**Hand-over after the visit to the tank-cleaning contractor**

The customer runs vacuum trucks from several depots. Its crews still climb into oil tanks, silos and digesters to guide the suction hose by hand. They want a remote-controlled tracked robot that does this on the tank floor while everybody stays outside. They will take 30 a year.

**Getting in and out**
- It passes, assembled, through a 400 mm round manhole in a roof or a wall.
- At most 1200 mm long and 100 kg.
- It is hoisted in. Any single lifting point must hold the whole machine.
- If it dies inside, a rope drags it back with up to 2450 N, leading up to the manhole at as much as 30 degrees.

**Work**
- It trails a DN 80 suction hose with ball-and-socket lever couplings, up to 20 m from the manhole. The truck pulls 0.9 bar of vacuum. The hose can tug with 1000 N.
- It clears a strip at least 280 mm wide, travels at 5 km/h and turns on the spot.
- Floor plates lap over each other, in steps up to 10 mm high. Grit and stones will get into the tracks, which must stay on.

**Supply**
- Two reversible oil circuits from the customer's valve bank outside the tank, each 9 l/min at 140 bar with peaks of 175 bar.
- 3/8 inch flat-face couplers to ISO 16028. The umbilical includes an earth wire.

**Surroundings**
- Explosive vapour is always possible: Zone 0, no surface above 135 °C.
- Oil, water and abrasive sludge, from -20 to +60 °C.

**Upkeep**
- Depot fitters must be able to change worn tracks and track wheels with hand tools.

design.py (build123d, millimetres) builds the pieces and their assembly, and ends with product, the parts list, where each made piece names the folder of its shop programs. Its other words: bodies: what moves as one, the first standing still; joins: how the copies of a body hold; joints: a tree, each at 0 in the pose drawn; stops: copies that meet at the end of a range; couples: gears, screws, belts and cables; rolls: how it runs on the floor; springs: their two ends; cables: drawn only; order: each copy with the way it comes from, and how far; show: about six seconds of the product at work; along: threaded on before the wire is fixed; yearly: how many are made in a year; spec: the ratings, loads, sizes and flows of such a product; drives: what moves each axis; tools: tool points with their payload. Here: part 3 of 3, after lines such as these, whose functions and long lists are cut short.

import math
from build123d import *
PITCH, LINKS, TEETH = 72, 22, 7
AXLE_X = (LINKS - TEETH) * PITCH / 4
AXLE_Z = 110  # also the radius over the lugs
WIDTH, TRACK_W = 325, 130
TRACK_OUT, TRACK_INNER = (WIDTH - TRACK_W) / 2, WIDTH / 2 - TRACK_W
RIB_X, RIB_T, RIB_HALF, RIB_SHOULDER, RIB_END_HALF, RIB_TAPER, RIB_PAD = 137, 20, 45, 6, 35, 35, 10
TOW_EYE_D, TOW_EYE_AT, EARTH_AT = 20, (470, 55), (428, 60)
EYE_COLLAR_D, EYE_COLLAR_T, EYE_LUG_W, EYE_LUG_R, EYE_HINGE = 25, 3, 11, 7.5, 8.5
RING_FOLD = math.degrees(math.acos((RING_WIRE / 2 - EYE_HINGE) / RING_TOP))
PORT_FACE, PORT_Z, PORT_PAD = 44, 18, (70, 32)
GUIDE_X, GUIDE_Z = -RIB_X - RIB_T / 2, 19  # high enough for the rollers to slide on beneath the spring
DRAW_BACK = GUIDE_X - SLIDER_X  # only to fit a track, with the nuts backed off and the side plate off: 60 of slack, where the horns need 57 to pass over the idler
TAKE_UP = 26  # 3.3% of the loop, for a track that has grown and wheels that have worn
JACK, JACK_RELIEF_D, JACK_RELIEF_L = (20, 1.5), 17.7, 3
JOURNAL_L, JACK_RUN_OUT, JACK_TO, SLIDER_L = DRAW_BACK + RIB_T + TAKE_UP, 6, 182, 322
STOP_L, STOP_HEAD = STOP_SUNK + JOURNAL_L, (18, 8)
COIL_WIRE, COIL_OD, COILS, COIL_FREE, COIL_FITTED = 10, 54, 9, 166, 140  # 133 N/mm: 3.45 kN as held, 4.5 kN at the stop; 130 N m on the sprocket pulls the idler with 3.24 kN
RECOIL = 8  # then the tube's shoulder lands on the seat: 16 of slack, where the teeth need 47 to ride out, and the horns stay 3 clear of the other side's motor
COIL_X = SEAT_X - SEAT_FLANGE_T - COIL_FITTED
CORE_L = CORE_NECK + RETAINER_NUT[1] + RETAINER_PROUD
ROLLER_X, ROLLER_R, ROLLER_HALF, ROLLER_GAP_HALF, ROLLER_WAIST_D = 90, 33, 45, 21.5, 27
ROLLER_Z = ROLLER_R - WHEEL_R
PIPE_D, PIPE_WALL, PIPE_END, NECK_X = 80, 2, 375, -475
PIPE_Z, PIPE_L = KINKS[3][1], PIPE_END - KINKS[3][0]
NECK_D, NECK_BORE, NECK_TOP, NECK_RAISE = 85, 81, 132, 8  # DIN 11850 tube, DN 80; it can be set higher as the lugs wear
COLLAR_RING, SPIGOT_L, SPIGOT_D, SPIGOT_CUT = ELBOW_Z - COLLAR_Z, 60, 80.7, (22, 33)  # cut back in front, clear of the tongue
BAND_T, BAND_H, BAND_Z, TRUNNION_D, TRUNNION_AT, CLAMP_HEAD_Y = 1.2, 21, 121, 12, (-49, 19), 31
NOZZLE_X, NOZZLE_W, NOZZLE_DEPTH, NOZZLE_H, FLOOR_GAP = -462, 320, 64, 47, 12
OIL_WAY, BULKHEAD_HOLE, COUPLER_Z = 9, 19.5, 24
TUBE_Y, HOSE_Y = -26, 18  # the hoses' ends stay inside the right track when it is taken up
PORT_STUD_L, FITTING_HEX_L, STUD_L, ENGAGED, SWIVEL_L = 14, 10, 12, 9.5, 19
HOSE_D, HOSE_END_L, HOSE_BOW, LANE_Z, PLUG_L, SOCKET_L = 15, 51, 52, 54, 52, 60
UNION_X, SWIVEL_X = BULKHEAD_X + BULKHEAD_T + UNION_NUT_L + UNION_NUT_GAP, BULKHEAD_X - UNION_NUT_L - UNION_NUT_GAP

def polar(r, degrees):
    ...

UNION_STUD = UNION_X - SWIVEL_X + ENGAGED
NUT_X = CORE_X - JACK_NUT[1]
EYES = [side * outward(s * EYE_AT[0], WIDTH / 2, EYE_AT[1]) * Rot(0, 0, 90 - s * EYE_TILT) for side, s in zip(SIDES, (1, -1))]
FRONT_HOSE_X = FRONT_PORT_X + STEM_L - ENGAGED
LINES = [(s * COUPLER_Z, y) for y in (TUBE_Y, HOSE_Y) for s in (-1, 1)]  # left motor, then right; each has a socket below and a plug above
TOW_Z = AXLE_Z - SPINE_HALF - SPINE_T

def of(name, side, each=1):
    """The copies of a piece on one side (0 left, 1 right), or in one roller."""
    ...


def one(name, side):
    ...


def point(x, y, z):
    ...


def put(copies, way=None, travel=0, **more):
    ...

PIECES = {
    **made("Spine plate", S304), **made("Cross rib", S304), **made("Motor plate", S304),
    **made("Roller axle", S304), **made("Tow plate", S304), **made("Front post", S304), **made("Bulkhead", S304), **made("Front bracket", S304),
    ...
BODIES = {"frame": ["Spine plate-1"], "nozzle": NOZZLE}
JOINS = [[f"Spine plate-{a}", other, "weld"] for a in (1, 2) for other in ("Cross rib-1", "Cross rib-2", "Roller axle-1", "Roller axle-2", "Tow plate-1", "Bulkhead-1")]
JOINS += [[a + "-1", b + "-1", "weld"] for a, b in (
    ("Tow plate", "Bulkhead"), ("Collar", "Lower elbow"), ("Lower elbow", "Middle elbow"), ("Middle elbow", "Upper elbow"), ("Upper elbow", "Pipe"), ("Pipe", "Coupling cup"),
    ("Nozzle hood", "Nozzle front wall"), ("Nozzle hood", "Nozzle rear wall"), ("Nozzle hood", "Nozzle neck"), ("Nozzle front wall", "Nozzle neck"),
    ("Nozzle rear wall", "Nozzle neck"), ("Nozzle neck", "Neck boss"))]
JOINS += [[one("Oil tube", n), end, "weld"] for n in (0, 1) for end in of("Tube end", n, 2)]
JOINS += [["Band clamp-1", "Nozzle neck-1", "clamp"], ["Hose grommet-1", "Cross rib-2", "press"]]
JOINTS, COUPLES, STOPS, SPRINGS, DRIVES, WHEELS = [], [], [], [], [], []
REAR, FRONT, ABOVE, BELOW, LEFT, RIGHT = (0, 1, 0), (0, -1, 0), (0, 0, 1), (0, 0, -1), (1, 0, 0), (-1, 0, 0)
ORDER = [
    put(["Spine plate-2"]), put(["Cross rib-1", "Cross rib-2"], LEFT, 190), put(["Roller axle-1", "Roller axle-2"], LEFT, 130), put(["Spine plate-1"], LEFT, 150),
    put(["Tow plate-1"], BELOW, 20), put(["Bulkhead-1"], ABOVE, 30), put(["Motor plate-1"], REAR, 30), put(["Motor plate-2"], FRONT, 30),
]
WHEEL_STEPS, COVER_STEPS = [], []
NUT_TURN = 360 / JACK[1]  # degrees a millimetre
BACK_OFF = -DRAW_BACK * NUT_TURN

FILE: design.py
for n, (name, s) in enumerate((("left", 1), ("right", -1))):
    out, inward, idler_way, motor_way = (LEFT, RIGHT, FRONT, REAR) if s > 0 else (RIGHT, LEFT, REAR, FRONT)
    y, rod_z, nuts = -s * TRACK_OUT, AXLE_Z + GUIDE_Z, [one("Tension nut", n), one("Lock nut", n)]
    BODIES[f"{name} sprocket"] = [one(p, n) for p in ("Motor shaft", "Key", "Sprocket hub", "Sprocket", "Hub cap", "Shaft bolt")] + of("Sprocket screw", n, TEETH) + of("Hub cap bolt", n, 2)
    BODIES[f"{name} slider"] = [one(p, n) for p in ("Slider", "Stop screw", "Idler arm", "Idler axle", "Seal sleeve", "Axle washer", "Axle bolt")] + of("Idler bearing inner", n, 2)
    BODIES[f"{name} idler"] = [one(p, n) for p in ("Idler", "Bore circlip", "Idler seal")] + of("Idler bearing outer", n, 2)
    BODIES[f"{name} spring tube"] = [one(p, n) for p in ("Spring tube", "Spring collar", "Retaining nut")]
    BODIES[f"{name} tension nut"] = [one("Tension nut", n)]
    BODIES[f"{name} lock nut"] = [one("Lock nut", n)]
    BODIES[f"{name} ring"] = [one("Eye ring", n)]
    JOINS += [[one("Cross rib", 1 - n), one("Motor plate", n), "weld"], [one("Cross rib", n), one("Guide bush", n), "press"],
              ["Pipe-1", one("Saddle", n), "weld"], [one("Idler", n), one("Idler seal", n), "press"], [one("Idler", n), one("Bore circlip", n), "snap"]]
    JOINS += [[one("Idler", n), ring, "press"] for ring in of("Idler bearing outer", n, 2)]
    JOINS += [[one("Idler arm", n), one("Stop screw", n), "glue"]]  # medium retaining compound fills the play round the shoulder; a key undoes it
    # With the side plate off, the tension nut is turned until the lower run, lifted clear, sags 5 under the rollers, and the lock nut is drawn tight against it.
    # The track holds that nut on the spring tube. A stone between track and wheel pushes idler, rod and tube back as one: 20 mm of stone takes the 8 of recoil.
    hinge = EYES[n] * Pos(0, 0, EYE_HINGE)
    JOINTS += [
        {"name": f"{name} drive", "type": "hinge", "on": "frame", "moves": f"{name} sprocket", "at": point(s * AXLE_X, y, AXLE_Z), "axis": list(LEFT)},
        {"name": f"{name} recoil", "type": "slide", "on": "frame", "moves": f"{name} spring tube", "at": point(s * RIB_X, y, rod_z), "axis": list(idler_way), "range": [-RECOIL, 0]},
        {"name": f"{name} tensioner", "type": "slide", "on": f"{name} spring tube", "moves": f"{name} slider", "at": point(-s * RIB_X, y, rod_z), "axis": list(idler_way),
         "range": [-DRAW_BACK, TAKE_UP], "after": {f"{name} lock nut": BACK_OFF, f"{name} tension nut": BACK_OFF}},
        {"name": f"{name} lock nut", "type": "screw", "on": f"{name} slider", "moves": f"{name} lock nut", "at": point(s * NUT_X, y, rod_z), "axis": list(motor_way), "pitch": JACK[1],
         "range": [BACK_OFF, 0], "holds_by": nuts},
        {"name": f"{name} tension nut", "type": "screw", "on": f"{name} slider", "moves": f"{name} tension nut", "at": point(s * NUT_X, y, rod_z), "axis": list(motor_way), "pitch": JACK[1],
         "range": [BACK_OFF, TAKE_UP * NUT_TURN], "after": {f"{name} lock nut": BACK_OFF, f"{name} tensioner": TAKE_UP}, "holds_by": nuts},
        {"name": f"{name} idler", "type": "hinge", "on": f"{name} slider", "moves": f"{name} idler", "at": point(-s * AXLE_X, y, AXLE_Z), "axis": list(LEFT)},
        {"name": f"{name} ring", "type": "hinge", "on": "frame", "moves": f"{name} ring", "at": list(hinge.position), "axis": list(hinge.x_axis.direction),
         "range": [-RING_FOLD, RING_FOLD], "holds_by": [one("Eye ring", n), one("Eye bolt", n)]},
    ]
    SPRINGS += [{"copy": one("Recoil spring", n), "from": [f"{name} spring tube", point(s * COIL_X, y, rod_z)], "to": ["frame", point(s * (COIL_X + COIL_FITTED), y, rod_z)]}]
    COUPLES += [{"follows": f"{name} idler", "drive": f"{name} drive", "between": [one("Idler", n), one("Sprocket", n)], "belt": one("Track", n)}]
    STOPS += [{"joint": f"{name} tensioner", "at": at, "between": [one(piece, n), one("Cross rib", n)]} for at, piece in ((-DRAW_BACK, "Idler arm"), (TAKE_UP, "Stop screw"))]
    STOPS += [{"joint": f"{name} recoil", "at": at, "between": [one(piece, n), one("Spring seat", n)]} for at, piece in ((-RECOIL, "Spring tube"), (0, "Retaining nut"))]
    STOPS += [{"joint": f"{name} ring", "at": way * RING_FOLD, "between": [one("Eye ring", n), one("Side plate", n)]} for way in (-1, 1)]
    DRIVES += [{"joint": f"{name} drive", "by": [one("Motor body", n), one("Motor shaft", n)], "rated": 100, "peak": 130, "speed": 990}]
    WHEELS += [[f"{name} drive", one("Sprocket", n)]]
    ORDER += [put([one("Guide bush", n)], idler_way, 25),
              put([one("Motor body", n), one("Motor shaft", n)], inward, 160), put(of("Motor washer", n, 2), inward, 140), put(of("Motor screw", n, 2), inward, 140)]
    for k, x in ((2 * n, -s * ROLLER_X), (2 * n + 1, s * ROLLER_X)):
        roller = f"{name} {'front' if x < 0 else 'rear'} roller"
        inner, outer, axle = of("Roller bearing inner", k, 2), of("Roller bearing outer", k, 2), f"Roller axle-{1 if x < 0 else 2}"
        BODIES[roller] = [one("Roller", k), one("Roller seal", k), one("Sealing cap", k), *outer]
        JOINS += [[one("Roller", k), part, "press"] for part in BODIES[roller][1:]] + [[axle, one("Shaft circlip", k), "snap"]]
        JOINS += [[axle, one("Roller sleeve", k), "glue"]]  # retaining compound, which also seals the bore
        JOINTS += [{"name": roller, "type": "hinge", "on": "frame", "moves": roller, "at": point(x, y, AXLE_Z + ROLLER_Z), "axis": list(LEFT)}]
        COUPLES += [{"follows": roller, "drive": f"{name} drive", "between": [one("Roller", k), one("Sprocket", n)], "belt": one("Track", n)}]
        WHEEL_STEPS += [
            {"group": roller, "steps": [put([one("Roller", k)]), put([inner[0], outer[0]], inward, 25), put([one("Roller seal", k)], inward, 15), put([inner[1], outer[1]], out, 25)]},
            put([one("Roller sleeve", k)], out, 110), put([f"@{roller}"], out, 110), put([one("Shaft circlip", k)], out, 15), put([one("Sealing cap", k)], out, 15)]
    # The spring goes in free. With the stop screw's head on the rib, the tension nut jacks it shut, until the retaining nut can be run up to the tube's shoulder.
    WHEEL_STEPS += [
        {"group": f"{name} spring", "steps": [put([one("Spring tube", n)]), put([one("Spring collar", n)], motor_way, CORE_L), put([one("Recoil spring", n)], motor_way, CORE_L),
                                              put([one("Spring seat", n)], motor_way, 40)]},
        put([f"@{name} spring"], idler_way, 40), put([one("Tension nut", n)], idler_way, 10), put([one("Lock nut", n)], idler_way, 10),
        {"group": f"{name} axle", "steps": [put([one("Idler axle", n)]), *[put([a, b], out, 55) for a, b in zip(of("Idler bearing inner", n, 2), of("Idler bearing outer", n, 2))]]},
        {"group": f"{name} idler", "steps": [
            put([one("Idler", n)]), put([f"@{name} axle"], out, 50), put([one("Bore circlip", n)], out, 30), put([one("Seal sleeve", n)], out, 30), put([one("Idler seal", n)], out, 25),
            put([one("Idler arm", n)], out, 70), put([one("Axle washer", n)], out, 10), put([one("Axle bolt", n)], out, 35), put([one("Slider", n)], motor_way, 20)]},
        put([f"@{name} idler"], idler_way, SLIDER_L), put([one("Stop screw", n)], motor_way, STOP_L), put([one("Retaining nut", n)], motor_way, 16),
        put([one("Top slide", n)], ABOVE, 20), put(of("Slide screw", n, 2), ABOVE, 45),  # the screw in the slot is only run down snug
        put([one("Key", n)], motor_way, 10),
        {"group": f"{name} sprocket", "steps": [put([one("Sprocket hub", n)]), put([one("Sprocket", n)], out, 60), put(of("Sprocket screw", n, TEETH), out, 30)]},
        put([f"@{name} sprocket"], out, 90), put([one("Hub cap", n)], out, 20), put(of("Hub cap bolt", n, 2) + [one("Shaft bolt", n)], out, 55),
    ]
    # With the nuts backed off and the idler right back, the limp track is laid over sprocket, rollers and slide, and its horns then pass sideways over the idler, which is turned until they drop between its treads.
    COVER_STEPS += [put([one("Track", n)], in_place="wound"), put([one("Side plate", n)], out, 20), put(of("Bolt guard", n, 3), out, 10), put(of("Plate washer", n, 3), out, 20),
                    put(of("Plate bolt", n, 3), out, 35), put([one("Eye bolt", n), one("Eye ring", n)], out, 30)]

# With the band clamp slack, the nozzle slides on the collar's spigot: 12 to 20 mm above the floor.
JOINTS += [{"name": "nozzle height", "type": "slide", "on": "frame", "moves": "nozzle", "at": point(NECK_X, 0, BAND_Z), "axis": list(ABOVE), "range": [0, NECK_RAISE],
            "holds_by": ["Nozzle neck-1", "Collar-1"]}]
STOPS += [{"joint": "nozzle height", "at": at, "between": [piece, "Collar-1"]} for at, piece in ((0, "Neck screw-1"), (NECK_RAISE, "Nozzle neck-1"))]

ORDER += [
    put(of("Bonded seal", 0, 4), REAR, 10), put(of("Port adaptor", 0, 2), REAR, 20), put(of("Port stem", 0, 2), REAR, 20),
    *[{"group": f"oil tube {n + 1}", "steps": [put([one("Oil tube", n)]), *[put([end], way, 10) for end, way in zip(of("Tube end", n, 2), (FRONT, REAR))]]} for n in (0, 1)],
    *[put([f"@oil tube {n + 1}"], path=[[0, ENGAGED + 0.2, 0], [WIDTH / 2, 0, 0]]) for n in (0, 1)], put(of("Union nut", 0, 2), LEFT, 40), put(of("Union nut", 1, 2), RIGHT, 40),
    # The tubes' swivel nuts are tightened first, with the unions loose; then both nuts of each union are run up to the bulkhead.
    *[{"group": f"union {n + 1}", "steps": [put([one("Bulkhead union", n)]), put([one("Union nut", n + len(LINES))], FRONT, UNION_STUD)]} for n in range(len(LINES))],
    *[put([f"@union {n + 1}"], REAR, UNION_STUD + 2) for n in range(len(LINES))],
    put(of("Hose end", 0, 2), REAR, 65), put(of("Hose end", 1, 2), FRONT, 10), put(["Hose grommet-1"], FRONT, 40),
    put(of("Coupler seal", 0, 4), REAR, 15), put(of("Coupler socket", 0, 2), REAR, 15), put(of("Coupler plug", 0, 2), REAR, 15),
    put(["Front post-1"], FRONT, 30), put(of("Post bolt", 0, 2), LEFT, 160), put(of("Post bolt", 1, 2), RIGHT, 160),
    put(["Earth stud-1"], BELOW, 25), put(["Earth washer-1"], ABOVE, 15), put(["Earth nut-1"], ABOVE, 15),
    {"group": "pipe", "steps": [
        put(["Pipe-1"]), put(["Upper elbow-1"], FRONT, 30), put(["Middle elbow-1"], FRONT, 30), put(["Lower elbow-1"], BELOW, 30), put(["Collar-1"], BELOW, 30),
        put(["Coupling cup-1"], REAR, 20), put(["Saddle-1", "Saddle-2"], BELOW, 20)]},
    put(["@pipe"], ABOVE, 110), put(of("Saddle bolt", 0, 2), LEFT, 25), put(of("Saddle bolt", 1, 2), RIGHT, 25), put(["Cup ring-1"], REAR, 15),
    put(["Front bracket-1"], FRONT, 20), put(of("Bracket screw", 0, 2), FRONT, 22),
    *WHEEL_STEPS, *COVER_STEPS,
    {"group": "nozzle", "steps": [put(["Nozzle hood-1"]), put(["Nozzle rear wall-1"], REAR, 10), put(["Nozzle front wall-1"], FRONT, 10), put(["Nozzle neck-1"], ABOVE, 50),
                                  put(["Neck boss-1"], REAR, 10), put(["Band clamp-1"], ABOVE, 30)]},
    put(["@nozzle"], BELOW, SPIGOT_L), put(["Neck screw-1"], REAR, 15), put(["Clamp bolt-1"], LEFT, 70),
]

# Supply: oil at 140 bar (175 peak), 9 l/min a motor, from the valve bank outside the tank, whose emergency stop dumps it. Nothing on board is electric.
# Left motor: the left socket and plug, through the two oil tubes. Right motor: the right socket and plug, through the two hoses below.
# The umbilical's earth wire goes on the earth stud; frame, pipe and nozzle are bolted or clamped metal to metal.
# Between the ribs each hose lies in a bow that holds 23 mm of slack, 4% of its free length.
HOSES = [{"d": HOSE_D, "finish": "black rubber", "through": [["frame", point(x, y, AXLE_Z + z), list(REAR)] for x, y, z in (
    (FRONT_HOSE_X + HOSE_END_L, 0, s * PORT_Z), (0, 0, s * PORT_Z + HOSE_BOW), (RIB_X, 0, s * PORT_Z), (AXLE_X, 0, s * LANE_Z), (SWIVEL_X - HOSE_END_L, HOSE_Y, s * COUPLER_Z))]} for s in (-1, 1)]

product = {
    "name": "Tracked tank cleaning robot",
    "yearly": 30,
    "pieces": PIECES,
    "bodies": BODIES,
    "joins": JOINS,
    "joints": JOINTS,
    "couples": COUPLES,
    "stops": STOPS,
    "drives": DRIVES,
    "rolls": {"along": list(FRONT), "wheels": WHEELS},  # the sprockets run on the tracks, not on the floor, and steer by running at different speeds
    "tools": [{"on": "Nozzle hood-1", "at": point(NOZZLE_X, 0, FLOOR_GAP), "payload_kg": 6}],  # nozzle and pipe full of sludge
    "springs": SPRINGS,
    "cables": HOSES,
    "order": ORDER,
    "show": [{"move": {"roll": 500}, "seconds": 1.8}, {"move": {"roll": 200}, "seconds": 1}, {"move": {"roll": 700}, "seconds": 1.8}, {"move": {"roll": 0}, "seconds": 1.6}],
    "spec": {
        "grams": 91000,
        "flows": [{"of": "sludge", "bar": 0.9, "in": point(NOZZLE_X, 0, FLOOR_GAP + NOZZLE_H / 2), "out": point(PIPE_END + 20, 0, PIPE_Z), "bore": 50}],  # the truck's vacuum
        "loads": [{"joint": f"{name} drive", "newton_metres": 130} for name in ("left", "right")]
        + [{"on": "Tow plate-1", "newtons": 2450, "way": list(REAR)}, {"on": "Coupling cup-1", "newtons": 1000, "way": list(REAR)}]
        # The tracks' whole push on one tip of the nozzle, the vacuum's pull on a buried nozzle, and a recoil spring at the end of its stroke
        + [{"on": "Nozzle front wall-1", "newtons": 670, "way": list(REAR), "at": point(NOZZLE_X - NOZZLE_DEPTH / 2, NOZZLE_W / 2 - 15, FLOOR_GAP + 4)},
           {"on": "Nozzle neck-1", "newtons": 1200, "way": list(BELOW)}, {"on": "Idler-1", "newtons": 4500, "way": list(REAR)}]
        # It is lifted level by both rings and the tow plate, or hangs nose down from the tow plate for a roof's manhole. Each ring bears it all.
        + [{"on": f"Eye bolt-{n}", "newtons": 1000, "way": list(ABOVE)} for n in (1, 2)]
        + [{"on": "Tow plate-1", "newtons": 1000, "way": list(ABOVE), "at": point(TOW_EYE_AT[0], 0, TOW_Z)}]
        # A recovery rope leads up to the manhole at 30 degrees.
        + [{"on": "Tow plate-1", "newtons": 2450, "way": [0, *polar(1, 30)], "at": point(TOW_EYE_AT[0], 0, TOW_Z)}],
    },
}
